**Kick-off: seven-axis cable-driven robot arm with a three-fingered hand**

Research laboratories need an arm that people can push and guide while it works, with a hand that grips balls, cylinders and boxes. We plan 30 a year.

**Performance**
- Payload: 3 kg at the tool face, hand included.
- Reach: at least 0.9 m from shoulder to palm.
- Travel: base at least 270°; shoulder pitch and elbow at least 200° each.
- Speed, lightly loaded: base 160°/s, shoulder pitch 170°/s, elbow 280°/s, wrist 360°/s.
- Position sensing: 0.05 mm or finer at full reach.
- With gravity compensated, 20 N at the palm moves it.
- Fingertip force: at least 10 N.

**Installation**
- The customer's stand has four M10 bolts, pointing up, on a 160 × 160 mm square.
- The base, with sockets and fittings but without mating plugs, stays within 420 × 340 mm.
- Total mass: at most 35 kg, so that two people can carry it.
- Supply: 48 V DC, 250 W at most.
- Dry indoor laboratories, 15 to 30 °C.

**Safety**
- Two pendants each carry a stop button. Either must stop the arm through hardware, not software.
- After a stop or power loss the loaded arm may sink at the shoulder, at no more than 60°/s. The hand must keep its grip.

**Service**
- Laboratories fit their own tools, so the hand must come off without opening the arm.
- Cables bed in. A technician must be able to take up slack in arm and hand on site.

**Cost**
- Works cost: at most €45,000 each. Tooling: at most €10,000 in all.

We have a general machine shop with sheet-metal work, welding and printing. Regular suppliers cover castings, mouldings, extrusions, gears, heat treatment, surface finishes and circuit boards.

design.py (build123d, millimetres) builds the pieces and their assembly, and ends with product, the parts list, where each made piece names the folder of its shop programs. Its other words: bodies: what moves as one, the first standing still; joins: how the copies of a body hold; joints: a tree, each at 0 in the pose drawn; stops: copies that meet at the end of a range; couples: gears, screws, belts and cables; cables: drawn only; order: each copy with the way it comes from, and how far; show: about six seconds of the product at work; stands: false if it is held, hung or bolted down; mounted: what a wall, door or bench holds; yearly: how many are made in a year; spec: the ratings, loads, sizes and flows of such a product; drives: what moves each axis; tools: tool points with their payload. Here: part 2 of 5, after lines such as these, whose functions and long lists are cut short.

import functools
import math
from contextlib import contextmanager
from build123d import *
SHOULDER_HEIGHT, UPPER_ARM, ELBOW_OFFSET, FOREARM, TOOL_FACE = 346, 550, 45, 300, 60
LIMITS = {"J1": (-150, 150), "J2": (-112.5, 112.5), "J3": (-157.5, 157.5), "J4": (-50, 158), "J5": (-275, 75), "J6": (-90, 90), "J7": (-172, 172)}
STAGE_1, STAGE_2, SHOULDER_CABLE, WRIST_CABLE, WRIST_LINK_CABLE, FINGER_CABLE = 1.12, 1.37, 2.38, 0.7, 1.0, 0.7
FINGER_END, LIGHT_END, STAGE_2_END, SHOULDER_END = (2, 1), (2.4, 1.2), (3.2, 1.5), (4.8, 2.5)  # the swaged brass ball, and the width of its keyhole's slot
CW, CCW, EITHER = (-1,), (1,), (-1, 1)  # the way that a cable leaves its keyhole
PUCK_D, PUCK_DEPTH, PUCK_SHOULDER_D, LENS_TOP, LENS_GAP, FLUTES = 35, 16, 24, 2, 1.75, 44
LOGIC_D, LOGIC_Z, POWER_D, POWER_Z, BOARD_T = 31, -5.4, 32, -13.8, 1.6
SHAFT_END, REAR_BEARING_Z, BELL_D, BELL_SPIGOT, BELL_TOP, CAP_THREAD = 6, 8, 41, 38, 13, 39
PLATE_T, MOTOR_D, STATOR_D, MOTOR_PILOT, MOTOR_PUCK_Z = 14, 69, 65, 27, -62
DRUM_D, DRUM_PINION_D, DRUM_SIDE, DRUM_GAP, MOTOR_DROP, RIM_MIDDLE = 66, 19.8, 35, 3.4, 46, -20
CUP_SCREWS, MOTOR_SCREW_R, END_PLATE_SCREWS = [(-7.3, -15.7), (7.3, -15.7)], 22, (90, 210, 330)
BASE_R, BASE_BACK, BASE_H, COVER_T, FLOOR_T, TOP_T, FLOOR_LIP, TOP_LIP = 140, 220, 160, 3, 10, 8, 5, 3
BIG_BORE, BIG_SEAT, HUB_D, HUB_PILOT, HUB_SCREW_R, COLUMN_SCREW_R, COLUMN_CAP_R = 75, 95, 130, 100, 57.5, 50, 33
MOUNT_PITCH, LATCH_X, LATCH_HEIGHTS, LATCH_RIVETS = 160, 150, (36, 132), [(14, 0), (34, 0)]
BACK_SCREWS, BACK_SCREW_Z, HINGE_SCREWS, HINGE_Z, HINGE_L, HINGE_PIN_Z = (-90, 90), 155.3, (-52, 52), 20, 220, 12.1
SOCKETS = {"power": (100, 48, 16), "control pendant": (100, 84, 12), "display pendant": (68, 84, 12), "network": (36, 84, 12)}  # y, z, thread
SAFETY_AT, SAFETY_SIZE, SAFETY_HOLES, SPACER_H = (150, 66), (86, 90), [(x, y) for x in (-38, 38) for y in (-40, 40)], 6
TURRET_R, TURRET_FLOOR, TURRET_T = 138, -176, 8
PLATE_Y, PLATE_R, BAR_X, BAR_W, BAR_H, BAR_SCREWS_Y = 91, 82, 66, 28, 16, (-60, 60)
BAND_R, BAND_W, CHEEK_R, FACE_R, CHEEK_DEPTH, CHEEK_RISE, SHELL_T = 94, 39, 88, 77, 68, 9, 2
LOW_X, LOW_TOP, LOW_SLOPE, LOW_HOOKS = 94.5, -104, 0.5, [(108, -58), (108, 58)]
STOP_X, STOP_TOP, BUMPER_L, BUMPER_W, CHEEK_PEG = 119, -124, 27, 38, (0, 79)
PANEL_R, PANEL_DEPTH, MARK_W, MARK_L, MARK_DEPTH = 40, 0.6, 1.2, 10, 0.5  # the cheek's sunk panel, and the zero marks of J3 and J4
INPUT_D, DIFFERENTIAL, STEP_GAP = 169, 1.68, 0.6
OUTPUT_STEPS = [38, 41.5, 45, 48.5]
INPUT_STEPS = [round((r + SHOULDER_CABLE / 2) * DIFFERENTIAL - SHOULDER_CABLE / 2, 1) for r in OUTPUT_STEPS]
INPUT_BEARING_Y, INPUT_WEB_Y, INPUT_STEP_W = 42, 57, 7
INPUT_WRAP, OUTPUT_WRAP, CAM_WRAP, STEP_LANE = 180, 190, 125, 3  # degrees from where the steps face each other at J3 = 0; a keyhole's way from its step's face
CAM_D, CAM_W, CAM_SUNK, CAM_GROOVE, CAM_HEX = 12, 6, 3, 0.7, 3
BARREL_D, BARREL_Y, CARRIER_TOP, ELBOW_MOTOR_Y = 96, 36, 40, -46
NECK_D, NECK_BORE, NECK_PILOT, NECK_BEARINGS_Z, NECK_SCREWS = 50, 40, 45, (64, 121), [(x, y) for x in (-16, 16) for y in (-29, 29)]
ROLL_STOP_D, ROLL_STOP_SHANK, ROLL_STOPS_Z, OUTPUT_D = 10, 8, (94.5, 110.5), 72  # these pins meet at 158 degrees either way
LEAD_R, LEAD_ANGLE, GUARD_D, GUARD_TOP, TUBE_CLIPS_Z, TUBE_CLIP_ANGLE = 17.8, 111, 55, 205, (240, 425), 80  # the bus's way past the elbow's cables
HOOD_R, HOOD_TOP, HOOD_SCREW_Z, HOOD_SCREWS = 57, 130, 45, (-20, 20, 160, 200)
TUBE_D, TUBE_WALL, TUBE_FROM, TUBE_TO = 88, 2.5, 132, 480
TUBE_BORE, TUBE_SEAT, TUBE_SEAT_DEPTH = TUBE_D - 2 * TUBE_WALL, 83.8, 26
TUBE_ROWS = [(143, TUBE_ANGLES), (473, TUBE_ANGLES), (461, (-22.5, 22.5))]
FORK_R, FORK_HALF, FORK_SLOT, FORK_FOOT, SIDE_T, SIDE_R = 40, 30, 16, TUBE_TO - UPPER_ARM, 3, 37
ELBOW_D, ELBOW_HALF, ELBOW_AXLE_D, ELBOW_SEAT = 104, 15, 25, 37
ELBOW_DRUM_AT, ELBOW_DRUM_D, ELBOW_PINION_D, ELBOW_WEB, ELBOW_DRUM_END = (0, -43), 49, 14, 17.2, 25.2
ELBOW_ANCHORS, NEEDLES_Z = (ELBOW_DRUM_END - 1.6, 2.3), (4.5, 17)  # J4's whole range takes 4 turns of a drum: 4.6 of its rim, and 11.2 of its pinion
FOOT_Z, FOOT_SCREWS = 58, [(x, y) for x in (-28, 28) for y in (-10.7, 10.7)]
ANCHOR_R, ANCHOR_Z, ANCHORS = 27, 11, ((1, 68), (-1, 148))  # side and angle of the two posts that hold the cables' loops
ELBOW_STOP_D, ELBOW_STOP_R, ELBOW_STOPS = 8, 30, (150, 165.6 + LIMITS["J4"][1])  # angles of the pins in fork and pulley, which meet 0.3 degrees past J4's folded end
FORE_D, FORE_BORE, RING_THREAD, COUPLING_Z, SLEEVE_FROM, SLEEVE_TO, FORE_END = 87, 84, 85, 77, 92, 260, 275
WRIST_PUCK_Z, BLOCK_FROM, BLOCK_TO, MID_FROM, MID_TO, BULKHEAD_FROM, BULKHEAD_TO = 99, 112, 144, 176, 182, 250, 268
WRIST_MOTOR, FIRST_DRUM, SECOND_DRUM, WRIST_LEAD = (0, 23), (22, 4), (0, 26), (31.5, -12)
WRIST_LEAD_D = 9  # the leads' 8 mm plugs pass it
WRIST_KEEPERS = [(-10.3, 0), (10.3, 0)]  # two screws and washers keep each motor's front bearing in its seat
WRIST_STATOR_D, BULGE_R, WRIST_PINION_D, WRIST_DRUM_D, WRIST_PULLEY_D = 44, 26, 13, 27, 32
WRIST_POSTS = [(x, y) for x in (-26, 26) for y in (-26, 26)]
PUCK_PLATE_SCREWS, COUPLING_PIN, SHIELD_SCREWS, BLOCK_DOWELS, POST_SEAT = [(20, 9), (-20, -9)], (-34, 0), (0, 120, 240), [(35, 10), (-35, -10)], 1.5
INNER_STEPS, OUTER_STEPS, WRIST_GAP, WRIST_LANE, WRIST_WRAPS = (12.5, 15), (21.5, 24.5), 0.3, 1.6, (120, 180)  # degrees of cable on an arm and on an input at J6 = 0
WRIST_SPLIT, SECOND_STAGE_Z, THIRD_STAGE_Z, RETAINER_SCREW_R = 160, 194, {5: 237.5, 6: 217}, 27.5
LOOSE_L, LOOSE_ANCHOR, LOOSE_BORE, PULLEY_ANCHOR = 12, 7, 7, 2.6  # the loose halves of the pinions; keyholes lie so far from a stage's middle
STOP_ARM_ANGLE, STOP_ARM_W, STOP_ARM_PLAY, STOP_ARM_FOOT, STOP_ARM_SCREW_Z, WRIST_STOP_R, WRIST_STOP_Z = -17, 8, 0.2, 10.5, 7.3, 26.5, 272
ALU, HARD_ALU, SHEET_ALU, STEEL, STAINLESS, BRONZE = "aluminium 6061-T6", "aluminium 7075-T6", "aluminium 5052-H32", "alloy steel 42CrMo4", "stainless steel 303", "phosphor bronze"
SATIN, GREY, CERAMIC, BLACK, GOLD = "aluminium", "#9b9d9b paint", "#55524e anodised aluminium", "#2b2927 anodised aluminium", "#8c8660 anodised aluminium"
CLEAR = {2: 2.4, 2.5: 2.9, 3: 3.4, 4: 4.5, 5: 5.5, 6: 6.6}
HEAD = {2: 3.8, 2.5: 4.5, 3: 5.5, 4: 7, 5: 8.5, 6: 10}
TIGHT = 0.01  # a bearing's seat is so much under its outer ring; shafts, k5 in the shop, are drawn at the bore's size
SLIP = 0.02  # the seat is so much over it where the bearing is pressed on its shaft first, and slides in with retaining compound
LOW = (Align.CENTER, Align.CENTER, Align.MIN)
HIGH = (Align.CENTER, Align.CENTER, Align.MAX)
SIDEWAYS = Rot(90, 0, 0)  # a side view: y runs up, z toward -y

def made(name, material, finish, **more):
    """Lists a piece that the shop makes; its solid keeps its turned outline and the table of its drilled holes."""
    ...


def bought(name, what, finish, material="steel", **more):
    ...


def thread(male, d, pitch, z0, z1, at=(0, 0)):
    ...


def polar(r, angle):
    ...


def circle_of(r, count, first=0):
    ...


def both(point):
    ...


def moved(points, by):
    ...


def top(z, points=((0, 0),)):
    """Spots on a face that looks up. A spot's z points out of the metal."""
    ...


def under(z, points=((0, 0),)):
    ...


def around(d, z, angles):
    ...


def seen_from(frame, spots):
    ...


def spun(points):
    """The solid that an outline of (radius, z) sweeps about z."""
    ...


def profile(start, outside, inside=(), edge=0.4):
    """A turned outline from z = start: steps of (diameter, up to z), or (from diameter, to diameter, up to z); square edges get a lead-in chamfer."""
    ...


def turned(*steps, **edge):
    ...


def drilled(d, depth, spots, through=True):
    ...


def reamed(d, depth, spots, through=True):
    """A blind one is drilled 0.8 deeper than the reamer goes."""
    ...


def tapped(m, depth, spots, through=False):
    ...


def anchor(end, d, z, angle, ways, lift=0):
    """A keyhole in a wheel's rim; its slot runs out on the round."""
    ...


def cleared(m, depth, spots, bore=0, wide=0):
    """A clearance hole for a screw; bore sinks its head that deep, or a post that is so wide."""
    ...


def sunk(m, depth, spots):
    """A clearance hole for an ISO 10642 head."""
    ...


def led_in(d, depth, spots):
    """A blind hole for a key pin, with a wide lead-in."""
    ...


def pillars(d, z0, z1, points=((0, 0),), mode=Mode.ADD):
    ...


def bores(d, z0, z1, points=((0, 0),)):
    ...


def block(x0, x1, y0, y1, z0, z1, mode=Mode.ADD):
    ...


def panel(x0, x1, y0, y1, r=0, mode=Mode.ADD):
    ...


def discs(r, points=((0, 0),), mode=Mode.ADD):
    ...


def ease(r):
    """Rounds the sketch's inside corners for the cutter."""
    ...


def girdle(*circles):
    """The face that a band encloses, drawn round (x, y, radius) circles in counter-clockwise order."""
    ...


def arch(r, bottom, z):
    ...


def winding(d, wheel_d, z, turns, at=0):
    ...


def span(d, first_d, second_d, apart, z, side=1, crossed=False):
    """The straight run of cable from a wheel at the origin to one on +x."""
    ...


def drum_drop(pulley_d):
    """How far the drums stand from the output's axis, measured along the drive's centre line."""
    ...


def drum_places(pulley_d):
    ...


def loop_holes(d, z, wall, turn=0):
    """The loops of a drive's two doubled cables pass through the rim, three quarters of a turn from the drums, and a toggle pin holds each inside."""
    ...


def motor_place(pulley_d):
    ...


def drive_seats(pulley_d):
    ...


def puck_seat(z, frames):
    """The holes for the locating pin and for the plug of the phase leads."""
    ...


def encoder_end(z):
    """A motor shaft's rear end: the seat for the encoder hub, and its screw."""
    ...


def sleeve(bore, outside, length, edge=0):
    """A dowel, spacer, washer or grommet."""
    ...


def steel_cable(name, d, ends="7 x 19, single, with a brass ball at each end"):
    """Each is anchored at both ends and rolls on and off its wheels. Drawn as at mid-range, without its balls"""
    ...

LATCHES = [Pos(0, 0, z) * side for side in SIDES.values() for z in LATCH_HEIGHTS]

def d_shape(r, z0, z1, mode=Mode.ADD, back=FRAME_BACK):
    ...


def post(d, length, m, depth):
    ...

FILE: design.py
@made("Base cover", "ABS", GREY)
def make_base_cover():
    with BuildPart() as part:
        d_shape(BASE_R, FLOOR_LIP + 0.3, BASE_H - TOP_LIP - 0.3)
        d_shape(BASE_R - COVER_T, 0, BASE_H, Mode.SUBTRACT)
        drilled(3.1, COVER_T, [latch * spot for latch in LATCHES for spot in top(0, LATCH_RIVETS)])
    return part.part


@made("Backplate", SHEET_ALU, SATIN)
def make_backplate():
    """The service door: it stands on the floor's edge, and folds out on a hinge whose pin lies in its own plane."""
    with BuildPart() as part:
        with BuildSketch():
            panel(-BASE_R, BASE_R, FLOOR_T + 0.8, BASE_H, 2)
            panel(-HINGE_L / 2 - 0.5, HINGE_L / 2 + 0.5, 0, HINGE_PIN_Z + 2.4, 1, Mode.SUBTRACT)
            for y, z, m in SOCKETS.values():
                discs(m / 2 + 0.15, [(y, z)], Mode.SUBTRACT)
            discs(CLEAR[3] / 2, [(y, BACK_SCREW_Z) for y in BACK_SCREWS], Mode.SUBTRACT)
            discs(1.55, [(y, HINGE_Z) for y in HINGE_SCREWS], Mode.SUBTRACT)
        extrude(amount=COVER_T)
    return part.part


@bought("Backplate hinge", f"continuous hinge 32 x 1 x {HINGE_L}", "stainless steel", "stainless steel 304")
def make_backplate_hinge():
    """Drawn shut, as one piece"""
    with BuildPart() as part:
        block(-HINGE_L / 2, HINGE_L / 2, HINGE_PIN_Z, HINGE_PIN_Z + 16, -1, 0)
        block(-HINGE_L / 2, HINGE_L / 2, FLOOR_T, FLOOR_T + 1, COVER_T / 2 - 16, COVER_T / 2)
        with Locations((0, HINGE_PIN_Z, COVER_T / 2)):
            Cylinder(2, HINGE_L, rotation=(0, 90, 0))
        bores(3.1, -1, 0, [(y, HINGE_Z) for y in HINGE_SCREWS])
        cleared(3, 1, [Pos(y, FLOOR_T + 1, -10) * Rot(-90, 0, 0) for y in HINGE_SCREWS])
    return part.part


@bought("Latch", "draw latch 70 x 24", "#6f706e stainless steel", "stainless steel 304", grams=28)
def make_latch():
    """Drawn shut, as one piece"""
    reach = BASE_BACK - LATCH_X
    with BuildPart() as part:
        with BuildSketch():
            panel(4, 50, -9, 9, 2)
        extrude(amount=1)
        with BuildSketch(Plane.XY.offset(1)):
            panel(2, 46, -12, 12, 5)
        extrude(amount=7)
        chamfer(part.faces().sort_by(Axis.Z)[-1].edges(), 2)
        block(40, reach + 1.5, -8, 8, 3, 5)
        block(reach, reach + 1.5, -8, 8, -6, 3)
        bores(3.1, 0, 1, LATCH_RIVETS)
        bores(7, 1, 8, LATCH_RIVETS)
    return part.part


def panel_socket(m):
    with BuildPart() as part:
        turned(-14, [(m, 0), (m + 5, 2), (m, 11)], [(0, 4), (m - 3, 11)])
    return part.part


@bought("Power socket", "panel socket M16, 4 poles, keyed, 63 V 12 A", "nickel", "brass", grams=22, threads=[thread(True, 16, 1.5, 0, -14)])
def make_power_socket():
    return panel_socket(16)


@bought("Signal socket", "panel socket M12, 8 poles, keyed", "nickel", "brass", grams=12, threads=[thread(True, 12, 1, 0, -14)])
def make_signal_socket():
    return panel_socket(12)


@made("Safety board", "FR4", "green plastic")
def make_safety_board():
    with BuildPart() as part:
        with BuildSketch():
            Rectangle(*SAFETY_SIZE)
            discs(1.6, SAFETY_HOLES, Mode.SUBTRACT)
        extrude(amount=BOARD_T)
    return part.part


# ================================================================ turret
BAR_SCREWS = [(s * BAR_X + dx, TURRET_FLOOR + BAR_H / 2) for s in (-1, 1) for dx in (-8, 8)]
BAR_FEET, BAR_DOWELS = [(0, y) for y in BAR_SCREWS_Y], [(s * BAR_X, TURRET_FLOOR + BAR_H / 2) for s in (-1, 1)]
WIRING_HOLES = [(s * 55, -137) for s in (-1, 1)]


@made("Turret floor", ALU, SATIN)
def make_turret_floor():
    with BuildPart() as part:
        turned(-TURRET_T, [(2 * TURRET_R, 0)], [(HUB_PILOT, 0)])
        sunk(5, TURRET_T, top(0, circle_of(HUB_SCREW_R, 6, 30)))
        tapped(6, TURRET_T, top(0, moved(BAR_FEET, (BAR_X, 0)) + moved(BAR_FEET, (-BAR_X, 0))), through=True)
        sunk(6, TURRET_T, under(-TURRET_T, both((STOP_X, 0))))
        with BuildSketch():
            for x, y in LOW_HOOKS:
                for s in (-1, 1):
                    panel(s * x - 4, s * x + 4, y - 7, y + 7, 3.5)
        extrude(amount=-TURRET_T, mode=Mode.SUBTRACT)
    return part.part


@made("Cross bar", ALU, SATIN)
def make_cross_bar():
    with BuildPart() as part:
        Box(BAR_W, 2 * PLATE_Y, BAR_H, align=LOW)
        cleared(6, BAR_H, top(BAR_H, BAR_FEET), bore=6.5)
        for turn in (0, 180):
            tapped(5, 13, seen_from(Rot(0, 0, turn) * SIDEWAYS, top(PLATE_Y, [(x - BAR_X, BAR_H / 2) for x, _ in BAR_SCREWS[2:]])))
            reamed(4, 8.2, seen_from(Rot(0, 0, turn) * SIDEWAYS, top(PLATE_Y, [(0, BAR_H / 2)])), through=False)
    return part.part


@made("Side plate", ALU, SATIN)
def make_side_plate():
    with BuildPart() as part:
        extrude(arch(PLATE_R, TURRET_FLOOR, 0), amount=PLATE_T)
        with BuildSketch(Plane.XY.offset(PLATE_T)) as pocket:
            add(arch(PLATE_R - 6, TURRET_FLOOR + BAR_H + 2, 0))
            discs(55, mode=Mode.SUBTRACT)
            discs(24, drum_places(INPUT_D), Mode.SUBTRACT)
            discs(28, [motor_place(INPUT_D)], Mode.SUBTRACT)
            panel(-DRUM_SIDE, DRUM_SIDE, -drum_drop(INPUT_D), 0, mode=Mode.SUBTRACT)
            panel(-24, 24, TURRET_FLOOR, 0, mode=Mode.SUBTRACT)
            offset(amount=-6.5)
            offset(amount=6.5)
        extrude(amount=-9, mode=Mode.SUBTRACT)
        bores(BIG_SEAT - TIGHT, 0, 10)
        bores(89, 10, PLATE_T)
        bores(32, 0, PLATE_T, WIRING_HOLES)
        drilled(3.3, 5, top(PLATE_T, [CHEEK_PEG]), through=False)
        reamed(4.02, PLATE_T, top(PLATE_T, BAR_DOWELS))
        drive_seats(INPUT_D)
        cleared(5, PLATE_T, top(PLATE_T, BAR_SCREWS), bore=5.5)
    return part.part


CLAMP_AT, CLAMP_Z = (73, -62), 31.3


@bought("Cable clamp", "self-adhesive stand-off cable clamp, 7 mm", "black plastic", "PA6", grams=1.5)
def make_cable_clamp():
    """Takes the pull of the leads that cross J2"""
    with BuildPart() as part:
        block(-12, 2.5, -6, 6, PLATE_T - 9, PLATE_T - 7)
        block(-3, 1, -3, 3, PLATE_T - 7, CLAMP_Z)
        with BuildSketch(Plane.XZ):
            discs(4.5, [(0, CLAMP_Z)])
        extrude(amount=3, both=True)
        with BuildSketch(Plane.XZ):
            discs(3.4, [(0, CLAMP_Z)])
        extrude(amount=3, both=True, mode=Mode.SUBTRACT)
    return part.part


@made("Cheek cover", "PA12", GREY)
def make_cheek_cover():
    """It hangs on a peg. Four springy fingers catch behind the side plate, and let go when its flanks are spread."""
    bottom, knee = TURRET_FLOOR + 0.5, 20
    flank = lambda z: CHEEK_R + (FACE_R - CHEEK_R) * (z - 4) / (CHEEK_DEPTH - 4)
    rows = [(-BAND_W, BAND_R, bottom), (1, BAND_R, bottom), (4, CHEEK_R, bottom), (knee, flank(knee), bottom), (CHEEK_DEPTH, FACE_R, bottom + CHEEK_RISE)]
    room = [(-BAND_W - 1, BAND_R, bottom), (-0.5, BAND_R, bottom), (2.5, CHEEK_R, bottom), (knee, flank(knee), bottom), (CHEEK_DEPTH - SHELL_T, FACE_R, bottom + CHEEK_RISE)]
    with BuildPart() as inside:
        loft([arch(r - SHELL_T, y + SHELL_T, z) for z, r, y in room], ruled=True)
        fillet(inside.faces().sort_by(Axis.Z)[-1].edges().group_by(Axis.Y)[1:][0] + inside.faces().sort_by(Axis.Z)[-1].edges().sort_by(Axis.Y)[-1:], 6)
    with BuildPart() as part:
        loft([arch(r, y, z) for z, r, y in rows], ruled=True)
        fillet(part.faces().sort_by(Axis.Z)[-1].edges().sort_by(Axis.Y)[1:], 8)
        add(inside.part, mode=Mode.SUBTRACT)
        extrude(arch(PANEL_R, bottom, CHEEK_DEPTH - PANEL_DEPTH), amount=1, dir=(0, 0, 1), mode=Mode.SUBTRACT)
        block(-PLATE_R - 1, PLATE_R + 1, bottom - 1, bottom + 5, -BAND_W - 1, PLATE_T + 1, Mode.SUBTRACT)
        edge = PLATE_R + 0.2
        ledge = [(flank(knee) - 1, knee), (edge - 4, knee), (edge - 4, PLATE_T + 0.1), (edge, PLATE_T + 0.1), (edge, -0.1)]
        rib = [(BAND_R - 1, -0.1), (CHEEK_R - 1, 3.5), *ledge]
        catch = [(edge - 0.95, -0.1), (edge - 0.95, -0.8), (edge + 0.7, -4), (edge + 1.5, -4), (edge + 1.5, PLATE_T - 1), (flank(PLATE_T - 1) - 1, PLATE_T - 1), *ledge]
        for frame in [Pos(0, y) * Rot(0, 0, turn) for y in (-42, -140) for turn in (0, 180)]:
            extrude(frame * Plane.XZ.location * Face(Wire.make_polygon(catch)), amount=12, both=True)
        for frame in [Pos(0, -12) * Rot(0, 0, turn) for turn in (0, 180)] + [Rot(0, 0, 90)]:
            extrude(frame * Plane.XZ.location * Face(Wire.make_polygon(rib)), amount=10, both=True)
        add(Pos(*CHEEK_PEG) * spun(profile(PLATE_T - 4, [(2, 3, PLATE_T - 3.2), (3, PLATE_T + 0.1), (6, knee)], edge=0)))
    return part.part


@made("Low cover", "PA12", GREY)
def make_low_cover():
    """Its two barbs slope both ways, so that it pulls off by hand."""
    def mound(inset):
        with BuildPart() as body:
            pillars(2 * (TURRET_R - inset), TURRET_FLOOR + 0.2 - inset, LOW_TOP + 10)
            split(bisect_by=Plane((LOW_X + inset, 0, 0), z_dir=(1, 0, 0)))
            split(bisect_by=Plane((LOW_X, 0, LOW_TOP - 1.1 * inset), z_dir=(-LOW_SLOPE, 0, -1)))
            fillet(body.edges().filter_by(GeomType.ELLIPSE), 5 - inset)
        return body.part
    outside, inside = mound(0), mound(SHELL_T) & Box(2 * TURRET_R, 184, -4 * TURRET_FLOOR)
    with BuildPart() as part:
        add(outside)
        add(inside, mode=Mode.SUBTRACT)
        with BuildSketch(Plane.XY.offset(STOP_TOP - 6)):
            panel(STOP_X - BUMPER_L / 2 - 0.5, STOP_X + BUMPER_L / 2 + 0.5, -BUMPER_W / 2 - 0.5, BUMPER_W / 2 + 0.5, 9.5)
        extrude(amount=30, mode=Mode.SUBTRACT)
        below = TURRET_FLOOR - TURRET_T - 0.1
        for x, y in LOW_HOOKS:
            root = LOW_TOP - LOW_SLOPE * (x + 3 - LOW_X) - 1
            rib = [(LOW_X + 1, LOW_TOP - 3), (LOW_X + 1, TURRET_FLOOR + 18), (x + 1.4, TURRET_FLOOR + 10)]
            hook = [*rib, (x + 1.4, below - 1.7), (x + 3.7, below - 1.7), (x + 4.55, below - 0.55), (x + 3.9, below + 0.1), (x + 3.9, root)]
            lug = [(x - 3.8, TURRET_FLOOR + 1), (x - 3.8, TURRET_FLOOR - 3), (x - 2.8, TURRET_FLOOR - 5), (x - 2, TURRET_FLOOR - 5), (x - 2, TURRET_FLOOR + 1)]
            extrude(Pos(0, y) * Plane.XZ.location * Face(Wire.make_polygon(hook)), amount=3.4, both=True)
            block(LOW_X + 1, x - 2, y - 2, y + 2, TURRET_FLOOR + 0.2, TURRET_FLOOR + 8)
            extrude(Pos(0, y) * Plane.XZ.location * Face(Wire.make_polygon(lug)), amount=2, both=True)
    return part.part


@made("Stop post", ALU, SATIN)
def make_stop_post():
    return post(20, STOP_TOP - TURRET_FLOOR, 6, 15)


@made("Bumper", "rubber NR", "black rubber")
def make_bumper():
    """The tube comes down into its saddle at each end of J2."""
    tube = Pos(-STOP_X, 0, -STOP_TOP) * Rot(0, LIMITS["J2"][1] + 0.3, 0)
    with BuildPart() as part:
        with BuildSketch():
            RectangleRounded(BUMPER_L, BUMPER_W, 9)
        extrude(amount=40, taper=2)
        add(tube * Solid.make_cylinder(TUBE_D / 2, 200), mode=Mode.SUBTRACT)
        add(tube * Solid.make_cylinder(HOOD_R + 1, HOOD_TOP + 1), mode=Mode.SUBTRACT)
        bores(CLEAR[6], 0, 6)
        bores(13, 6, 40)
    return part.part


# ================================================================ shoulder differential
CARRIER_LID = Rot(-90, 0, 0)  # the carrier is turned about J2; this is its frame with z along the upper arm
TRUNNION_END = PLATE_Y + 10


@made("Carrier", ALU, BLACK)
def make_carrier():
    """The T of the differential. The elbow's motor lies in one trunnion, with its pinion at the crossing."""
    with BuildPart() as part:
        turned(-TRUNNION_END, [(BIG_BORE, -INPUT_BEARING_Y), (81, -BARREL_Y), (BARREL_D, BARREL_Y), (81, INPUT_BEARING_Y), (BIG_BORE, TRUNNION_END)],
               [(MOTOR_D + 1, ELBOW_MOTOR_Y), (MOTOR_PILOT + 0.04, ELBOW_MOTOR_Y + PLATE_T), (62, TRUNNION_END)], 0.6)
        block(-BARREL_D, BARREL_D, CARRIER_TOP, BARREL_D, -TRUNNION_END, TRUNNION_END, Mode.SUBTRACT)
        sunk(4, PLATE_T, top(ELBOW_MOTOR_Y + PLATE_T, circle_of(MOTOR_SCREW_R, 4, 45)))
        tapped(3, 9, top(ELBOW_MOTOR_Y + PLATE_T, CUP_SCREWS))
        with BuildSketch(Plane(CARRIER_LID).offset(CARRIER_TOP)):
            Circle(NECK_PILOT / 2)
        extrude(amount=-22, mode=Mode.SUBTRACT)
        tapped(5, 9, seen_from(CARRIER_LID, top(CARRIER_TOP, NECK_SCREWS)))
        drilled(25, 21, around(BARREL_D, 0, [0, 180]))
    return part.part


@made("Trunnion spacer", ALU, SATIN)
def make_trunnion_spacer():
    with BuildPart() as part:
        turned(0, [(81, PLATE_Y - INPUT_WEB_Y)], [(BIG_BORE + 0.2, PLATE_Y - INPUT_WEB_Y)])
    return part.part


LEVELS = [(2, 1), (3, 1), (2, -1), (3, -1)]  # for each step, the input that uses it and the way that its cable runs
INPUT_FACES = [r + STEP_GAP for r in OUTPUT_STEPS]
CAMS = [Rot(0, 0, 90 + way * CAM_WRAP) * Pos(r - CAM_SUNK, 0, face) * Rot(180, 0, 0) for r, face, (_, way) in zip(INPUT_STEPS, INPUT_FACES, LEVELS)]


def input_pulley(number):
    """Two smooth steps. Each cable ends in a keyhole, and passes over a cam lock that lies in a cradle of its step"""
    mine = [k for k, (user, _) in enumerate(LEVELS) if user == number]
    hub = [(BIG_SEAT + 9, INPUT_FACES[mine[0]])] if mine[0] else []
    with BuildPart() as part:
        turned(INPUT_FACES[0], [*hub, *((2 * INPUT_STEPS[k], INPUT_FACES[k] + INPUT_STEP_W) for k in mine), (INPUT_D, PLATE_Y - 2)],
               [(90, INPUT_BEARING_Y), (BIG_SEAT - 0.03, INPUT_WEB_Y), (138, INPUT_WEB_Y + 5), (INPUT_D - 8, PLATE_Y - 2)], 0.3)
        for k in mine:
            way = LEVELS[k][1]
            add(CAMS[k] * Cylinder(CAM_D / 2 + 0.03, CAM_W, align=HIGH, mode=Mode.PRIVATE), mode=Mode.SUBTRACT)
            tapped(3, 4.5, [CAMS[k] * Pos(0, 0, -CAM_W)])
            anchor(SHOULDER_END, 2 * INPUT_STEPS[k], INPUT_FACES[k] + STEP_LANE, 90 + way * INPUT_WRAP, (-way,))
        loop_holes(INPUT_D, PLATE_Y + RIM_MIDDLE, 15.5)
    return part.part


@made("Input pulley", ALU, CERAMIC)
def make_input_pulley():
    return input_pulley(2)


@made("Second input pulley", ALU, CERAMIC)
def make_second_input_pulley():
    return input_pulley(3)

@made("Cam lock", STEEL, "blackened steel")
def make_cam_lock():
    """The cable is laid over its flat. A 10 mm spanner turns its round side out, which lifts the cable 2.3 and adds some 600 N.
    The cable then pulls through its centre, the cradle takes the load, and the screw only keeps it in."""
    lane, root = -STEP_LANE, CAM_D - 2 * CAM_GROOVE
    with BuildPart() as part:
        turned(-CAM_W, [(CAM_D, lane - 1.4), (root, lane + 1.4), (CAM_D, CAM_HEX)], [(CLEAR[3], CAM_HEX)], 0.3)
        drilled(HEAD[3] + 0.5, CAM_HEX - 0.5, top(CAM_HEX), through=False)
        with BuildSketch():
            Circle(CAM_D)
            RegularPolygon(5, 6, major_radius=False, rotation=30, mode=Mode.SUBTRACT)
        extrude(amount=CAM_HEX, mode=Mode.SUBTRACT)
        block(-CAM_D, -CAM_SUNK, -CAM_D, CAM_D, -CAM_W, 0, Mode.SUBTRACT)
    return part.part


NECK_TOP, CLIP_R, KEEPER_Z = NECK_BEARINGS_Z[1] + 7, TUBE_BORE / 2 - 4, sum(ROLL_STOPS_Z) / 2


@made("Neck", HARD_ALU, BLACK, threads=[thread(True, 48, 1, NECK_TOP + 1.8, NECK_TOP + 8)])
def make_neck():
    low, high = NECK_BEARINGS_Z
    with BuildPart() as part:
        turned(CARRIER_TOP - 4, [(NECK_PILOT - 0.05, CARRIER_TOP), (108, CARRIER_TOP + 10), (54.5, low), (NECK_D, low + 8), (NECK_D - 0.4, high - 1), (NECK_D, NECK_TOP - 0.2), (46.4, NECK_TOP + 1.8), (48, NECK_TOP + 8)],
               [(NECK_BORE, high - 5), (NECK_BORE + 2, NECK_TOP + 3), (NECK_BORE + 4, NECK_TOP + 8)])
        for s in (-1, 1):
            block(-60, 60, *sorted((s * (BARREL_Y - 1.5), s * 60)), CARRIER_TOP, CARRIER_TOP + 10, Mode.SUBTRACT)
        cleared(5, 10, under(CARRIER_TOP, NECK_SCREWS))
        tapped(3, 7, around(108, HOOD_SCREW_Z, HOOD_SCREWS))
        reamed(ROLL_STOP_SHANK, 6, [spot for z in ROLL_STOPS_Z for spot in around(NECK_D, z, [0])])
    return part.part


@made("Stop pin", STAINLESS, "stainless steel")
def make_stop_pin():
    """The inner stop of J3; its shoulder keeps it from being driven into the neck"""
    with BuildPart() as part:
        turned(-4.6, [(ROLL_STOP_SHANK + 0.04, 0), (ROLL_STOP_D, 4.4)], edge=0.3)
    return part.part


@made("Lead guard", "PA12", "black plastic")
def make_lead_guard():
    """Parts the bus from the elbow's running cables: a channel up the neck's wall, and a drum round which the bus lies in loose turns that take J3"""
    seat, mouth, step = NECK_TOP + 3, NECK_TOP + 8.2, NECK_BEARINGS_Z[1] - 4.7
    with BuildPart() as channel:
        with BuildSketch(Plane.XY.offset(CARRIER_TOP + 6)):
            add(girdle((LEAD_R, 0, 3.2), (30, 0, 3.2)))
        extrude(amount=mouth + 3 - CARRIER_TOP - 6)
        add(spun(profile(CARRIER_TOP, [(NECK_BORE - 0.2, step), (NECK_BORE + 1.8, seat), (NECK_BORE + 3.6, GUARD_TOP)], edge=0)), mode=Mode.INTERSECT)
    with BuildPart() as part:
        turned(seat, [(NECK_BORE + 3.9, mouth), (NECK_BORE + 3.9, GUARD_D, mouth + 8), (GUARD_D, GUARD_TOP)], [(NECK_BORE + 2, mouth + 1), (NECK_BORE + 2, GUARD_D - 3, mouth + 8.5), (GUARD_D - 3, GUARD_TOP)], 0)
        add(channel.part)
        with BuildSketch(Plane.XY.offset(CARRIER_TOP)):
            add(girdle((LEAD_R, 0, 2.2), (40, 0, 2.2)))
        extrude(amount=mouth + 14 - CARRIER_TOP, mode=Mode.SUBTRACT)
    return part.part


@bought("Lead clip", "self-adhesive cable clip, 3 mm", "black plastic", "PA6", grams=0.5)
def make_lead_clip():
    """Holds the bus on the tube's wall"""
    with BuildPart() as part:
        with BuildSketch():
            panel(CLIP_R + 2.1, TUBE_BORE, -7, 7)
            discs(2.8, [(CLIP_R, 0)])
            Circle(TUBE_BORE / 2, mode=Mode.INTERSECT)
            discs(1.6, [(CLIP_R, 0)], Mode.SUBTRACT)
        extrude(amount=5, both=True)
    return part.part


@made("Neck nut", ALU, SATIN, threads=[thread(False, 48, 1, 0, 7.5)])
def make_neck_nut():
    with BuildPart() as part:
        turned(0, [(54.5, 1), (64, 7.5)], [(48, 7.5)])
        drilled(3, 3, top(7.5, both((28, 0))), through=False)
    return part.part


@made("Output pulley", HARD_ALU, CERAMIC)
def make_output_pulley():
    low, high = NECK_BEARINGS_Z
    ends = [r + STEP_GAP for r in INPUT_STEPS[1:]] + [INPUT_STEPS[-1] + STEP_GAP + 2 * STEP_LANE]
    with BuildPart() as part:
        turned(INPUT_STEPS[0] + STEP_GAP, [*((2 * r, z) for r, z in zip(OUTPUT_STEPS, ends)), (OUTPUT_D, TUBE_FROM - 6), (TUBE_D, TUBE_FROM), (TUBE_SEAT - 0.1, TUBE_FROM + 20)],
               [(65 - TIGHT, low + 7), (60, high), (65 - TIGHT, NECK_TOP), (72, TUBE_FROM + 20)], 0.3)
        tapped(2.5, 6, around(TUBE_SEAT, *TUBE_ROWS[0]), through=True)
        reamed(ROLL_STOP_D, 7, [spot for z in ROLL_STOPS_Z for spot in around(OUTPUT_D, z, [180])])
        tapped(4, 7, around(OUTPUT_D, KEEPER_Z, [180]), through=True)  # its washer keeps both stop pins in
        for r, z, (number, way) in zip(OUTPUT_STEPS, INPUT_STEPS, LEVELS):
            anchor(SHOULDER_END, 2 * r, z + STEP_GAP + STEP_LANE, 180 * number - 90 + way * OUTPUT_WRAP, (-way,))
    return part.part


@made("Hood", "PA12", GREY)
def make_hood():
    """Two flats under its collar clear the cheek covers."""
    flat, collar = PLATE_Y - BAND_W - 1.5, HOOD_TOP - 15
    with BuildPart() as part:
        turned(HOOD_SCREW_Z - 8, [(2 * HOOD_R, HOOD_TOP)], [(108.3, HOOD_TOP - 3), (TUBE_D + 6, HOOD_TOP)], 0)
        fillet(part.edges().group_by(Axis.Z)[-1].sort_by(SortBy.RADIUS)[-1], 4)
        with BuildSketch(Plane.XY.offset(INPUT_D / 2 + 6)):
            Circle(HOOD_R - 1)
            Rectangle(2 * HOOD_R, 2 * (flat - SHELL_T), mode=Mode.SUBTRACT)
        extrude(amount=collar + SHELL_T - INPUT_D / 2 - 6)
        for s in (-1, 1):
            with BuildSketch(Plane.XZ.offset(s * (BARREL_Y - 1.5))):
                Circle(INPUT_D / 2 + 2.5)
            extrude(amount=s * 30, mode=Mode.SUBTRACT)
            with BuildSketch(Plane.XZ.offset(s * flat)):
                panel(-40, 40, 0, collar, 8)
            extrude(amount=s * 30, mode=Mode.SUBTRACT)
            block(-MARK_W / 2, MARK_W / 2, *sorted((s * (HOOD_R - MARK_DEPTH), s * (HOOD_R + 1))), collar + 1, collar + 1 + MARK_L, Mode.SUBTRACT)
        sunk(3, 3.2, around(2 * HOOD_R, HOOD_SCREW_Z, HOOD_SCREWS))
    return part.part


# ================================================================ upper arm and elbow
@made("Upper arm tube", ALU, SATIN)
def make_upper_arm_tube():
    with BuildPart() as part:
        turned(TUBE_FROM, [(TUBE_D, TUBE_TO)], [(TUBE_SEAT, TUBE_FROM + TUBE_SEAT_DEPTH), (TUBE_BORE, TUBE_TO - TUBE_SEAT_DEPTH), (TUBE_SEAT, TUBE_TO)], 0)
        for z, angles in TUBE_ROWS:
            sunk(2.5, 3, around(TUBE_D, z, angles))
    return part.part


J4_AT, ELBOW_MARK = (ELBOW_OFFSET, 0), (ELBOW_OFFSET, 23)
FORK_AXIS = Rot(-90, 0, 0)  # the fork is drawn from the side; this is its frame with z along the tube
SIDE_SCREWS = moved([polar(30, a) for a in (15, 75)] + [p for s in (0, 26, 52) for p in moved([polar(30, -45), polar(30, 135)], polar(s, 225))], J4_AT)
FORK_STOP, PULLEY_STOP = ([p] for p in moved([polar(ELBOW_STOP_R, a) for a in ELBOW_STOPS], J4_AT))


def elbow_outline(r, back):
    """Round J4 and down at 45 degrees to the tube's end."""
    upper, lower = r * math.sqrt(2) - ELBOW_OFFSET, ELBOW_OFFSET + r * math.sqrt(2)
    return girdle((back, FORK_FOOT, 0), (FORK_FOOT + lower, FORK_FOOT, 0), (*J4_AT, r), (back, back + upper, 0))


COLLAR_TOP = -55


@made("Elbow fork", ALU, SATIN)
def make_elbow_fork():
    along = Plane(FORK_AXIS)
    with BuildPart() as part:
        extrude(elbow_outline(FORK_R, -TUBE_D / 2), amount=FORK_HALF, both=True)
        with BuildSketch(along.offset(COLLAR_TOP)):
            Circle(TUBE_D / 2)
            panel(0, 100, -FORK_HALF, FORK_HALF)
        extrude(amount=120, mode=Mode.INTERSECT)
        with BuildSketch(along.offset(FORK_FOOT)):
            Circle(TUBE_D / 2)
            Rectangle(TUBE_D, 2 * FORK_HALF, mode=Mode.INTERSECT)
        extrude(amount=COLLAR_TOP - FORK_FOOT)
        with BuildSketch(along.offset(FORK_FOOT)):
            Circle(TUBE_SEAT / 2 - 0.06)
        extrude(amount=-25)
        with BuildSketch(along.offset(FORK_FOOT - 25)):
            Circle(36.5)
        extrude(amount=22, mode=Mode.SUBTRACT)
        with BuildSketch(along.offset(FORK_FOOT - 3)):
            RectangleRounded(57, 2 * FORK_HALF - 1.8, 10.5)
        extrude(amount=12, mode=Mode.SUBTRACT)
        with BuildSketch(along.offset(FORK_FOOT)):
            RectangleRounded(57, 55, 10.5)
        extrude(amount=19, mode=Mode.SUBTRACT)
        block(0, 100, COLLAR_TOP, 50, -FORK_SLOT, FORK_SLOT, Mode.SUBTRACT)
        block(-50, 0, -36.5, 50, -FORK_SLOT, FORK_SLOT, Mode.SUBTRACT)  # its floor stops J4 at -50 degrees
        bores(ELBOW_DRUM_D + 5, -FORK_HALF, FORK_HALF, [ELBOW_DRUM_AT])
        bores(ELBOW_SEAT - TIGHT, -FORK_HALF, FORK_HALF, [J4_AT])
        for s in (-1, 1):
            extrude(Pos(0, 0, s * FORK_HALF) * girdle((*ELBOW_DRUM_AT, 22), (*J4_AT, 23)), amount=-s * 7, mode=Mode.SUBTRACT)
        tapped(3, 7, top(FORK_HALF, SIDE_SCREWS) + under(-FORK_HALF, SIDE_SCREWS))
        reamed(ELBOW_STOP_D, FORK_HALF - FORK_SLOT, top(FORK_HALF, FORK_STOP))
        for z, angles in TUBE_ROWS[1:]:
            tapped(2.5, 6, seen_from(FORK_AXIS, around(TUBE_SEAT, z - UPPER_ARM, angles)), through=True)
    return part.part


def elbow_plate(side):
    """Closes the drum's pocket and holds one end of its axle; two pads keep the bearing of J4 in."""
    inner, outer = side * FORK_HALF, side * (FORK_HALF + SIDE_T)
    looking_out, looking_in = (top, under)[::side]
    with BuildPart() as part:
        extrude(Pos(0, 0, inner) * elbow_outline(SIDE_R, -28), amount=side * SIDE_T)
        pillars(14, *sorted((inner, side * (ELBOW_DRUM_END + 0.6))), [ELBOW_DRUM_AT])
        pillars(5, *sorted((inner, side * (FORK_SLOT + 7.05))), moved([polar(19, a) for a in (-15, 105)], J4_AT))
        reamed(5.98, 4.6, looking_in(side * (ELBOW_DRUM_END + 0.6), [ELBOW_DRUM_AT]), through=False)
        sunk(3, SIDE_T, looking_out(outer, SIDE_SCREWS))
        with BuildSketch(Plane.XY.offset(outer)):
            with Locations(ELBOW_MARK):
                SlotOverall(MARK_L, MARK_W, rotation=90)
        extrude(amount=-side * MARK_DEPTH, mode=Mode.SUBTRACT)
    return part.part


@made("Right elbow plate", ALU, BLACK)
def make_right_elbow_plate():
    return elbow_plate(1)


@made("Left elbow plate", ALU, BLACK)
def make_left_elbow_plate():
    return elbow_plate(-1)


NEEDLE_SEAT = 9.975  # R6, as drawn cups ask in light alloy


@made("Elbow drum", HARD_ALU, CERAMIC)
def make_elbow_drum():
    """Stage one winds from the outer edge toward the flange; stage two, from the middle of the elbow toward the web."""
    with BuildPart() as part:
        turned(0.25, [(ELBOW_PINION_D, ELBOW_WEB), (ELBOW_DRUM_D + 2.4, ELBOW_WEB + 0.5), (ELBOW_DRUM_D, ELBOW_DRUM_END)], [(6.4, NEEDLES_Z[0]), (NEEDLE_SEAT, ELBOW_DRUM_END)], 0.2)
        drilled(9, ELBOW_DRUM_END - ELBOW_WEB, top(ELBOW_DRUM_END, circle_of(15, 4, 45)))
        anchor(LIGHT_END, ELBOW_DRUM_D, ELBOW_ANCHORS[0], 0, CCW)
        for angle in (0, 180):
            anchor(STAGE_2_END, ELBOW_PINION_D, ELBOW_ANCHORS[1], angle, CW)
    return part.part


@bought("Needle bearing", "drawn-cup needle bearing HK0608, 6 x 10 x 8, 1.65 kN static", "steel", grams=2.1)
def make_needle_bearing():
    """The more loaded one takes 800 N at the peak of J4"""
    return sleeve(6.04, 10, 8, 0.2)


@bought("Drum axle", "hardened and ground pin 6 h6 x 60, 60 HRC", "steel")
def make_drum_axle():
    return sleeve(0, 6, 60, 0.3)


@bought("Thrust washer", "thrust washer 6.1 x 12 x 0.5, sintered bronze", "bronze", "sintered bronze")
def make_thrust_washer():
    return sleeve(6.1, 12, 0.5)


@made("Elbow axle", STAINLESS, "stainless steel")
def make_elbow_axle():
    """Hollow: the bus comes in at one end and leaves by the side."""
    end = FORK_SLOT + 7
    with BuildPart() as part:
        turned(-end, [(ELBOW_AXLE_D, end)], [(20, end)], 0.5)
        drilled(12, 6, around(ELBOW_AXLE_D, 0, [150]))
    return part.part


@made("Elbow pulley", ALU, "#62605d anodised aluminium")
def make_elbow_pulley():
    """The output of J4, drawn from the side with the forearm along y."""
    along, edge = Plane(FORK_AXIS), 40.5
    with BuildPart() as part:
        with BuildSketch():
            discs(ELBOW_D / 2, [J4_AT])
            Polygon((-5, 7), (edge, 7), (edge, FOOT_Z), (-edge, FOOT_Z), (-edge, FOOT_Z - 4), align=None)
            fillet(vertices().filter_by(lambda v: abs(v.X - edge) < 0.01 and v.Y < FOOT_Z - 1 or -8 < v.X < -5), 5.5)
        extrude(amount=ELBOW_HALF, both=True)
        for s in (-1, 1):
            with BuildSketch(Plane.XY.offset(s * ELBOW_HALF)):
                discs(35, [J4_AT])
                discs(17, [J4_AT], Mode.SUBTRACT)
            extrude(amount=-s * 7, mode=Mode.SUBTRACT)
        pillars(29, -FORK_SLOT, FORK_SLOT, [J4_AT])
        bores(ELBOW_AXLE_D - 0.05, -FORK_SLOT, FORK_SLOT, [J4_AT])
        for x, half, depth in ((-10, 6.8, 28), (8, 6.3, FOOT_Z + 1)):
            with BuildSketch(along.offset(FOOT_Z)):
                panel(x, 31.5 + half, -half, half, 6.2)
            extrude(amount=-depth, mode=Mode.SUBTRACT)
        tapped(5, 14, seen_from(FORK_AXIS, top(FOOT_Z, FOOT_SCREWS)))
        reamed(ELBOW_STOP_D, 2 * (ELBOW_HALF - 7), top(ELBOW_HALF - 7, PULLEY_STOP))
        for s, a in ANCHORS:
            tapped(3, 6, (top, under)[s < 0](s * (ELBOW_HALF - 7), moved([polar(ANCHOR_R, a)], J4_AT)))
        drilled(4, 18, seen_from(Pos(*J4_AT), around(ELBOW_D, ANCHOR_Z, [ANCHORS[0][1]])))
        with BuildSketch(Plane((*J4_AT, -ELBOW_HALF))):  # the second cable runs on into the neck, so that it still wraps at J4 = -50
            SlotArc(Edge.make_circle(ELBOW_D / 2 + 3, start_angle=ANCHORS[1][1], end_angle=185), 6)
            with Locations(polar(43, ANCHORS[1][1])):
                SlotCenterToCenter(22, 5, rotation=ANCHORS[1][1])
        extrude(amount=7, mode=Mode.SUBTRACT)
    return part.part


@made("Elbow foot", ALU, "#8e8c8a anodised aluminium")
def make_elbow_foot():
    with BuildPart() as part:
        turned(FOOT_Z, [(70, FORE_D, FOOT_Z + 5), (FORE_D, FOOT_Z + 10), (77, COUPLING_Z - 4.9)], [(30, COUPLING_Z - 4.9)])
        cleared(5, COUPLING_Z - 4.9 - FOOT_Z, top(COUPLING_Z - 4.9, FOOT_SCREWS))
    return part.part


@made("Coupling plate", ALU, SATIN)
def make_coupling_plate():
    with BuildPart() as part:
        turned(-4.9, [(83, 0)], [(8.1, 0)])
        sunk(5, 4.9, top(0, FOOT_SCREWS))
        reamed(4, 4.9, top(0, [COUPLING_PIN]))
    return part.part


@made("Coupling ring", ALU, "polished aluminium", threads=[thread(False, RING_THREAD, 1, COUPLING_Z - 1, COUPLING_Z + 6)])
def make_coupling_ring():
    """Its plain mouth guides the wrist, and the key pin is 4 deep in its hole before the thread starts."""
    with BuildPart() as part:
        turned(FOOT_Z + 10.2, [(FORE_D + 0.4, SLEEVE_FROM - 0.2)], [(77.3, COUPLING_Z - 4.9), (RING_THREAD + 0.2, COUPLING_Z - 1), (RING_THREAD, COUPLING_Z + 6), (RING_THREAD + 0.2, SLEEVE_FROM - 0.2)], 0.3)
    return part.part


@bought("Bus socket", "keyed socket 8 mm, 4 poles, 63 V 5 A", "black plastic", "PA6", grams=0.4)
def make_bus_socket():
    with BuildPart() as part:
        turned(-4.7, [(8, 0)], [(0, -3.5), (5, 0)], 0.3)
    return part.part


@bought("Bus plug", "keyed plug 8 mm, 4 poles, 63 V 5 A", "black plastic", "PA6", grams=0.7)
def make_bus_plug():
    with BuildPart() as part:
        turned(-3.4, [(4.9, 0), (8, 5.2)], edge=0.3)
    return part.part


# ================================================================ wrist
WRIST_MOTOR_SIZE = "frameless brushless motor 44 x 24, 48 V, 0.2 Nm rated, 0.57 Nm peak"
WRIST_SIDES = [Rot(0, 0, 0), Rot(0, 0, 180)]
RETAINER_SCREWS = circle_of(RETAINER_SCREW_R, 6, 30)  # the stop pin of J5 lies between two of their heads


def wrist_outline(z0, z1):
    """The motors bulge through the sleeve."""
    with BuildSketch(Plane.XY.offset(z0)) as plan:
        Circle(FORE_BORE / 2 - 0.1)
        discs(BULGE_R, both(WRIST_MOTOR))
        ease(5.2)
    extrude(plan.sketch, amount=z1 - z0)


@made("Wrist base", ALU, SATIN, threads=[thread(True, RING_THREAD, 1, COUPLING_Z, COUPLING_Z + 8)])
def make_wrist_base():
    seat, floor = WRIST_PUCK_Z, WRIST_PUCK_Z - PUCK_DEPTH - 0.8
    with BuildPart() as part:
        turned(COUPLING_Z, [(RING_THREAD, COUPLING_Z + 8), (83.4, SLEEVE_FROM)], [(77, floor), (0, SLEEVE_FROM)])
        wrist_outline(SLEEVE_FROM, BLOCK_FROM)
        bores(PUCK_D + 0.5, COUPLING_Z, seat, both(WRIST_MOTOR))
        bores(PUCK_SHOULDER_D, seat, seat + REAR_BEARING_Z - 1, both(WRIST_MOTOR))
        bores(11, seat, BLOCK_FROM, both(WRIST_MOTOR))
        bores(13 - TIGHT, seat + REAR_BEARING_Z, BLOCK_FROM, both(WRIST_MOTOR))
        with BuildSketch(Plane.XY.offset(floor)):
            panel(-8, 22, -5, 5, 4.9)
            panel(-4, 4, -10, 10)
            add(girdle((17, 0, 5), (*WRIST_LEAD, WRIST_LEAD_D / 2 + 0.1)))
        extrude(amount=17, mode=Mode.SUBTRACT)
        drilled(WRIST_LEAD_D, BLOCK_FROM - floor - 16.7, top(BLOCK_FROM, [WRIST_LEAD]), through=False)
        puck_seat(seat, [side * Pos(*WRIST_MOTOR) for side in WRIST_SIDES])
        cleared(4, BLOCK_FROM - COUPLING_Z, under(COUPLING_Z, WRIST_POSTS), bore=23)
        tapped(3, 6, under(floor, PUCK_PLATE_SCREWS))
        led_in(4.1, 11, under(floor, [COUPLING_PIN]))
        reamed(3, 5.2, top(BLOCK_FROM, BLOCK_DOWELS), through=False)
    return part.part


@made("Puck plate", SHEET_ALU, SATIN)
def make_puck_plate():
    with BuildPart() as part:
        with BuildSketch():
            add(girdle((*PUCK_PLATE_SCREWS[0], 5), (*WRIST_MOTOR, 15), (*PUCK_PLATE_SCREWS[1], 5), (*both(WRIST_MOTOR)[1], 15)))
            discs(4.05, mode=Mode.SUBTRACT)
            discs(CLEAR[3] / 2, PUCK_PLATE_SCREWS, Mode.SUBTRACT)
        extrude(amount=2.5)
    return part.part


@made("Motor block", ALU, SATIN)
def make_motor_block():
    with BuildPart() as part:
        wrist_outline(BLOCK_FROM, BLOCK_TO)
        bores(WRIST_STATOR_D + 0.06, BLOCK_FROM, BLOCK_TO - 6.5, both(WRIST_MOTOR))
        bores(14, BLOCK_FROM, BLOCK_TO, both(WRIST_MOTOR))
        bores(16 - TIGHT, BLOCK_TO - 5, BLOCK_TO, both(WRIST_MOTOR))
        tapped(2, 6.5, top(BLOCK_TO, [p for at in both(WRIST_MOTOR) for p in moved(WRIST_KEEPERS, at)]), through=True)
        bores(11 + SLIP, BLOCK_TO - 5, BLOCK_TO, both(FIRST_DRUM))
        bores(9, BLOCK_TO - 6, BLOCK_TO, both(FIRST_DRUM))
        cleared(4, BLOCK_TO - BLOCK_FROM, top(BLOCK_TO, WRIST_POSTS), POST_SEAT, 8.05)
        reamed(3.02, 5.5, under(BLOCK_FROM, BLOCK_DOWELS), through=False)
        drilled(WRIST_LEAD_D, BLOCK_TO - BLOCK_FROM, top(BLOCK_TO, [WRIST_LEAD]))
    return part.part


@bought("Wrist stator", WRIST_MOTOR_SIZE, "copper", grams=150)
def make_wrist_stator():
    return sleeve(23, WRIST_STATOR_D, 24, 1)


@bought("Wrist rotor", WRIST_MOTOR_SIZE, "steel", grams=48)
def make_wrist_rotor():
    return sleeve(7.96, 22, 21, 0.5)


@made("Wrist motor shaft", STAINLESS, "stainless steel")
def make_wrist_motor_shaft():
    with BuildPart() as part:
        turned(WRIST_PUCK_Z + SHAFT_END, [(6, BLOCK_FROM), (7.9, BLOCK_TO - 6), (8, BLOCK_TO), (10.4, BLOCK_TO + 2), (WRIST_PINION_D, WRIST_SPLIT), (LOOSE_BORE - 0.03, WRIST_SPLIT + LOOSE_L)], edge=0.3)
        encoder_end(WRIST_PUCK_Z + SHAFT_END)
        anchor(LIGHT_END, WRIST_PINION_D, WRIST_SPLIT - LOOSE_ANCHOR, 0, CCW)
    return part.part


WRIST_PINION_SCREWS = around(WRIST_PINION_D, LOOSE_L - 2.4, [0, 90])


@made("Wrist pinion", STAINLESS, "stainless steel")
def make_wrist_pinion():
    """The loose half of a pinion. Each of the wrist's six stages has one: it is turned until that stage's two cables are taut, and locked by two set screws."""
    with BuildPart() as part:
        turned(0, [(WRIST_PINION_D, LOOSE_L)], [(LOOSE_BORE, LOOSE_L)], 0.3)
        tapped(3, 3.4, WRIST_PINION_SCREWS, through=True)
        anchor(LIGHT_END, WRIST_PINION_D, LOOSE_ANCHOR, 180, CW)
    return part.part


def anchor_pair(d, z, reach, angle=0):
    """On the driven wheel of a stage, for its two cables, which meet at z."""
    anchor(LIGHT_END, d, z - reach, angle, CW)
    anchor(LIGHT_END, d, z + reach, angle, CCW)


@made("First wrist drum", HARD_ALU, CERAMIC)
def make_first_wrist_drum():
    with BuildPart() as part:
        turned(BLOCK_TO - 5, [(5, BLOCK_TO), (6.8, BLOCK_TO + 2), (WRIST_DRUM_D, MID_FROM - 2), (16.8, MID_TO - 4), (15, MID_TO), (WRIST_PINION_D, SECOND_STAGE_Z), (LOOSE_BORE - 0.03, SECOND_STAGE_Z + LOOSE_L)], edge=0.3)
        anchor_pair(WRIST_DRUM_D, WRIST_SPLIT, 5.5)
        anchor(LIGHT_END, WRIST_PINION_D, SECOND_STAGE_Z - LOOSE_ANCHOR, 0, CCW)
    return part.part


@made("Second wrist drum", HARD_ALU, CERAMIC)
def make_second_wrist_drum():
    """Its own pinion serves motor 6; motor 5, whose pulley lies higher, has two loose halves on its stem."""
    with BuildPart() as part:
        turned(MID_TO - 5, [(5, MID_TO), (6.8, MID_TO + 1.5), (WRIST_DRUM_D, 203), (WRIST_PINION_D, THIRD_STAGE_Z[6]), (LOOSE_BORE - 0.03, BULKHEAD_FROM), (5, BULKHEAD_FROM + 5)], edge=0.3)
        anchor_pair(WRIST_DRUM_D, SECOND_STAGE_Z, 4)
        anchor(LIGHT_END, WRIST_PINION_D, THIRD_STAGE_Z[6] - LOOSE_ANCHOR, 0, CCW)
    return part.part


def wrist_cable(d, first_d, second_d, apart, turns):
    with BuildPart() as part:
        winding(d, first_d, 1.5, turns[0])
        span(d, first_d, second_d, apart, 1.5)
        winding(d, second_d, 1.5, turns[1], apart)
    return part.part


@steel_cable("First wrist cable", WRIST_CABLE)
def make_first_wrist_cable():
    return wrist_cable(WRIST_CABLE, WRIST_PINION_D, WRIST_DRUM_D, math.dist(WRIST_MOTOR, FIRST_DRUM), (8, 5))


@steel_cable("Second wrist cable", WRIST_CABLE)
def make_second_wrist_cable():
    return wrist_cable(WRIST_CABLE, WRIST_PINION_D, WRIST_DRUM_D, math.dist(FIRST_DRUM, SECOND_DRUM), (7, 3))


@steel_cable("Third wrist cable", WRIST_LINK_CABLE)
def make_third_wrist_cable():
    return wrist_cable(WRIST_LINK_CABLE, WRIST_PINION_D, WRIST_PULLEY_D, math.hypot(*SECOND_DRUM), (5, 2))


@made("Middle plate", ALU, SATIN)
def make_middle_plate():
    with BuildPart() as part:
        pillars(FORE_BORE - 0.4, MID_FROM, MID_TO)
        bores(21 - TIGHT, MID_TO - 4, MID_TO, both(FIRST_DRUM))
        bores(19.2, MID_FROM, MID_TO, both(FIRST_DRUM))
        bores(11 - TIGHT, MID_TO - 5, MID_TO, both(SECOND_DRUM))
        bores(9, MID_FROM, MID_TO, both(SECOND_DRUM))
        cleared(4, MID_TO - MID_FROM, top(MID_TO, WRIST_POSTS), POST_SEAT, 8.05)
        drilled(8.05, POST_SEAT, under(MID_FROM, WRIST_POSTS), through=False)
        drilled(WRIST_LEAD_D, MID_TO - MID_FROM, top(MID_TO, [WRIST_LEAD]))
    return part.part


@made("Wrist post", ALU, SATIN)
def make_wrist_post():
    """Posts and spacers stand in seats, and so keep the plates' bearings in line."""
    return post(8, BULKHEAD_FROM - MID_TO + 2 * POST_SEAT, 4, 11)


@made("Bulkhead", ALU, SATIN)
def make_bulkhead():
    with BuildPart() as part:
        turned(BULKHEAD_FROM, [(FORE_BORE - 0.2, SLEEVE_TO), (82.9, BULKHEAD_TO)], [(38, BULKHEAD_TO - 12), (45, BULKHEAD_TO - 10), (47 - TIGHT, BULKHEAD_TO)])
        bores(11 + SLIP, BULKHEAD_FROM, BULKHEAD_FROM + 5, both(SECOND_DRUM))
        bores(8, BULKHEAD_FROM, BULKHEAD_FROM + 5.6, both(SECOND_DRUM))
        cleared(4, BULKHEAD_TO - BULKHEAD_FROM, top(BULKHEAD_TO, WRIST_POSTS), bore=10)
        drilled(8.05, POST_SEAT, under(BULKHEAD_FROM, WRIST_POSTS), through=False)
        tapped(2.5, 5.5, around(82.9, SLEEVE_TO + 4, SHIELD_SCREWS))
        tapped(2, 5, top(BULKHEAD_TO, RETAINER_SCREWS))
    return part.part


@made("Bearing retainer", SHEET_ALU, SATIN)
def make_bearing_retainer():
    """Keeps the bearing of J5, on which wrist and hand hang, in the bulkhead"""
    with BuildPart() as part:
        with BuildSketch():
            Circle(29.8)
            Circle(21.8, mode=Mode.SUBTRACT)
            discs(1.1, RETAINER_SCREWS, Mode.SUBTRACT)
        extrude(amount=1)
    return part.part


@made("Sleeve", ALU, SATIN)
def make_sleeve():
    with BuildPart() as part:
        turned(SLEEVE_FROM, [(FORE_D, SLEEVE_TO)], [(FORE_BORE, SLEEVE_TO)], 0)
        with BuildSketch(Plane.XZ):
            panel(-24.6, 24.6, SLEEVE_FROM - 10, BLOCK_TO + 0.8, 2.2)
        extrude(amount=FORE_D, both=True, mode=Mode.SUBTRACT)
    return part.part


WRIST_STOP_ANGLE = sum(LIMITS["J5"]) / 2 + 180 + STOP_ARM_ANGLE


@made("Wiring shield", ALU, SATIN)
def make_wiring_shield():
    """Carries the pin that the stop arm meets at both ends of J5."""
    with BuildPart() as part:
        turned(SLEEVE_TO, [(FORE_D, BULKHEAD_TO + 1), (FORE_D, 72, FORE_END)], [(83, BULKHEAD_TO), (60, FORE_END)], 0.3)
        sunk(2.5, 2.5, around(FORE_D, SLEEVE_TO + 4, SHIELD_SCREWS))
        reamed(2.5, 14, around(FORE_D, WRIST_STOP_Z, [WRIST_STOP_ANGLE]))
    return part.part


# The wrist's differential is drawn from the wrist's centre. A step's face stands its mate's radius and a gap from there.
INNER_FACES, OUTER_FACES = [r + WRIST_GAP for r in INNER_STEPS], [r + WRIST_GAP for r in OUTER_STEPS]
STEM_FOOT, OUTER_FOOT, BULKHEAD_FACE = -93, -71, BULKHEAD_TO - FOREARM


INNER_BEARING_Z = -INNER_FACES[0] - 7  # below the first step's keyhole


def step_anchors(steps, facing):
    """Where an input's two cables end; it faces its arm at this angle."""
    for r, ways in zip(steps, (CCW, CW)):
        anchor(LIGHT_END, 2 * r, -r - WRIST_GAP - WRIST_LANE, facing + WRIST_WRAPS[1], ways, steps[1] - r)


@made("Outer wrist input", HARD_ALU, CERAMIC)
def make_outer_wrist_input():
    with BuildPart() as part:
        turned(OUTER_FOOT, [(WRIST_PULLEY_D, -46), (35, BULKHEAD_FACE - 11.6), (33, BULKHEAD_FACE - 10), (35, BULKHEAD_FACE), (38.5, BULKHEAD_FACE + 1.5), (2 * OUTER_STEPS[1], -OUTER_FACES[1]), (2 * OUTER_STEPS[0], -OUTER_FACES[0])],
               [(27 - TIGHT, OUTER_FOOT + 4), (25, -26), (27 - TIGHT, -OUTER_FACES[0])], 0.2)
        anchor_pair(WRIST_PULLEY_D, THIRD_STAGE_Z[5] - FOREARM, PULLEY_ANCHOR, 270)
        step_anchors(OUTER_STEPS, 90)
    return part.part

@made("Inner wrist input", HARD_ALU, CERAMIC)
def make_inner_wrist_input():
    with BuildPart() as part:
        turned(STEM_FOOT + 5.2, [(19.54, OUTER_FOOT), (20, -22), (22.2, -21.2), (2 * INNER_STEPS[1], -INNER_FACES[1]), (2 * INNER_STEPS[0], -INNER_FACES[0])],
               [(16, INNER_BEARING_Z), (21 - TIGHT, -INNER_FACES[0])], 0.2)
        step_anchors(INNER_STEPS, -90)
    return part.part


@made("Inner wrist pulley", HARD_ALU, CERAMIC)
def make_inner_wrist_pulley():
    with BuildPart() as part:
        turned(STEM_FOOT, [(WRIST_PULLEY_D, OUTER_FOOT - 1.5), (22.2, OUTER_FOOT)], [(21 - TIGHT, STEM_FOOT + 4), (19.5, OUTER_FOOT)], 0.3)
        anchor_pair(WRIST_PULLEY_D, THIRD_STAGE_Z[6] - FOREARM, PULLEY_ANCHOR)
    return part.part


@made("Yaw stem", STAINLESS, "stainless steel")
def make_yaw_stem():
    """The hollow stem of the wrist's T; its x points to the stop arm."""
    with BuildPart() as part:
        turned(STEM_FOOT - 3, [(15, STEM_FOOT - 1.1), (14.3, STEM_FOOT), (15, INNER_BEARING_Z + 4), (16.8, -11.5), (25, 11)], [(11, 11)], 0.3)
        block(STOP_ARM_FOOT, 13, -(STOP_ARM_W + STOP_ARM_PLAY) / 2, (STOP_ARM_W + STOP_ARM_PLAY) / 2, -12, 11, Mode.SUBTRACT)
        tapped(4, 5.6, around(2 * STOP_ARM_FOOT, STOP_ARM_SCREW_Z, [0]), through=True)
        reamed(14.955, 25, around(25, 0, [90 - STOP_ARM_ANGLE]))
    return part.part


STOP_ARM_BACK, STOP_FINGER_T = STOP_ARM_FOOT + 5, 2
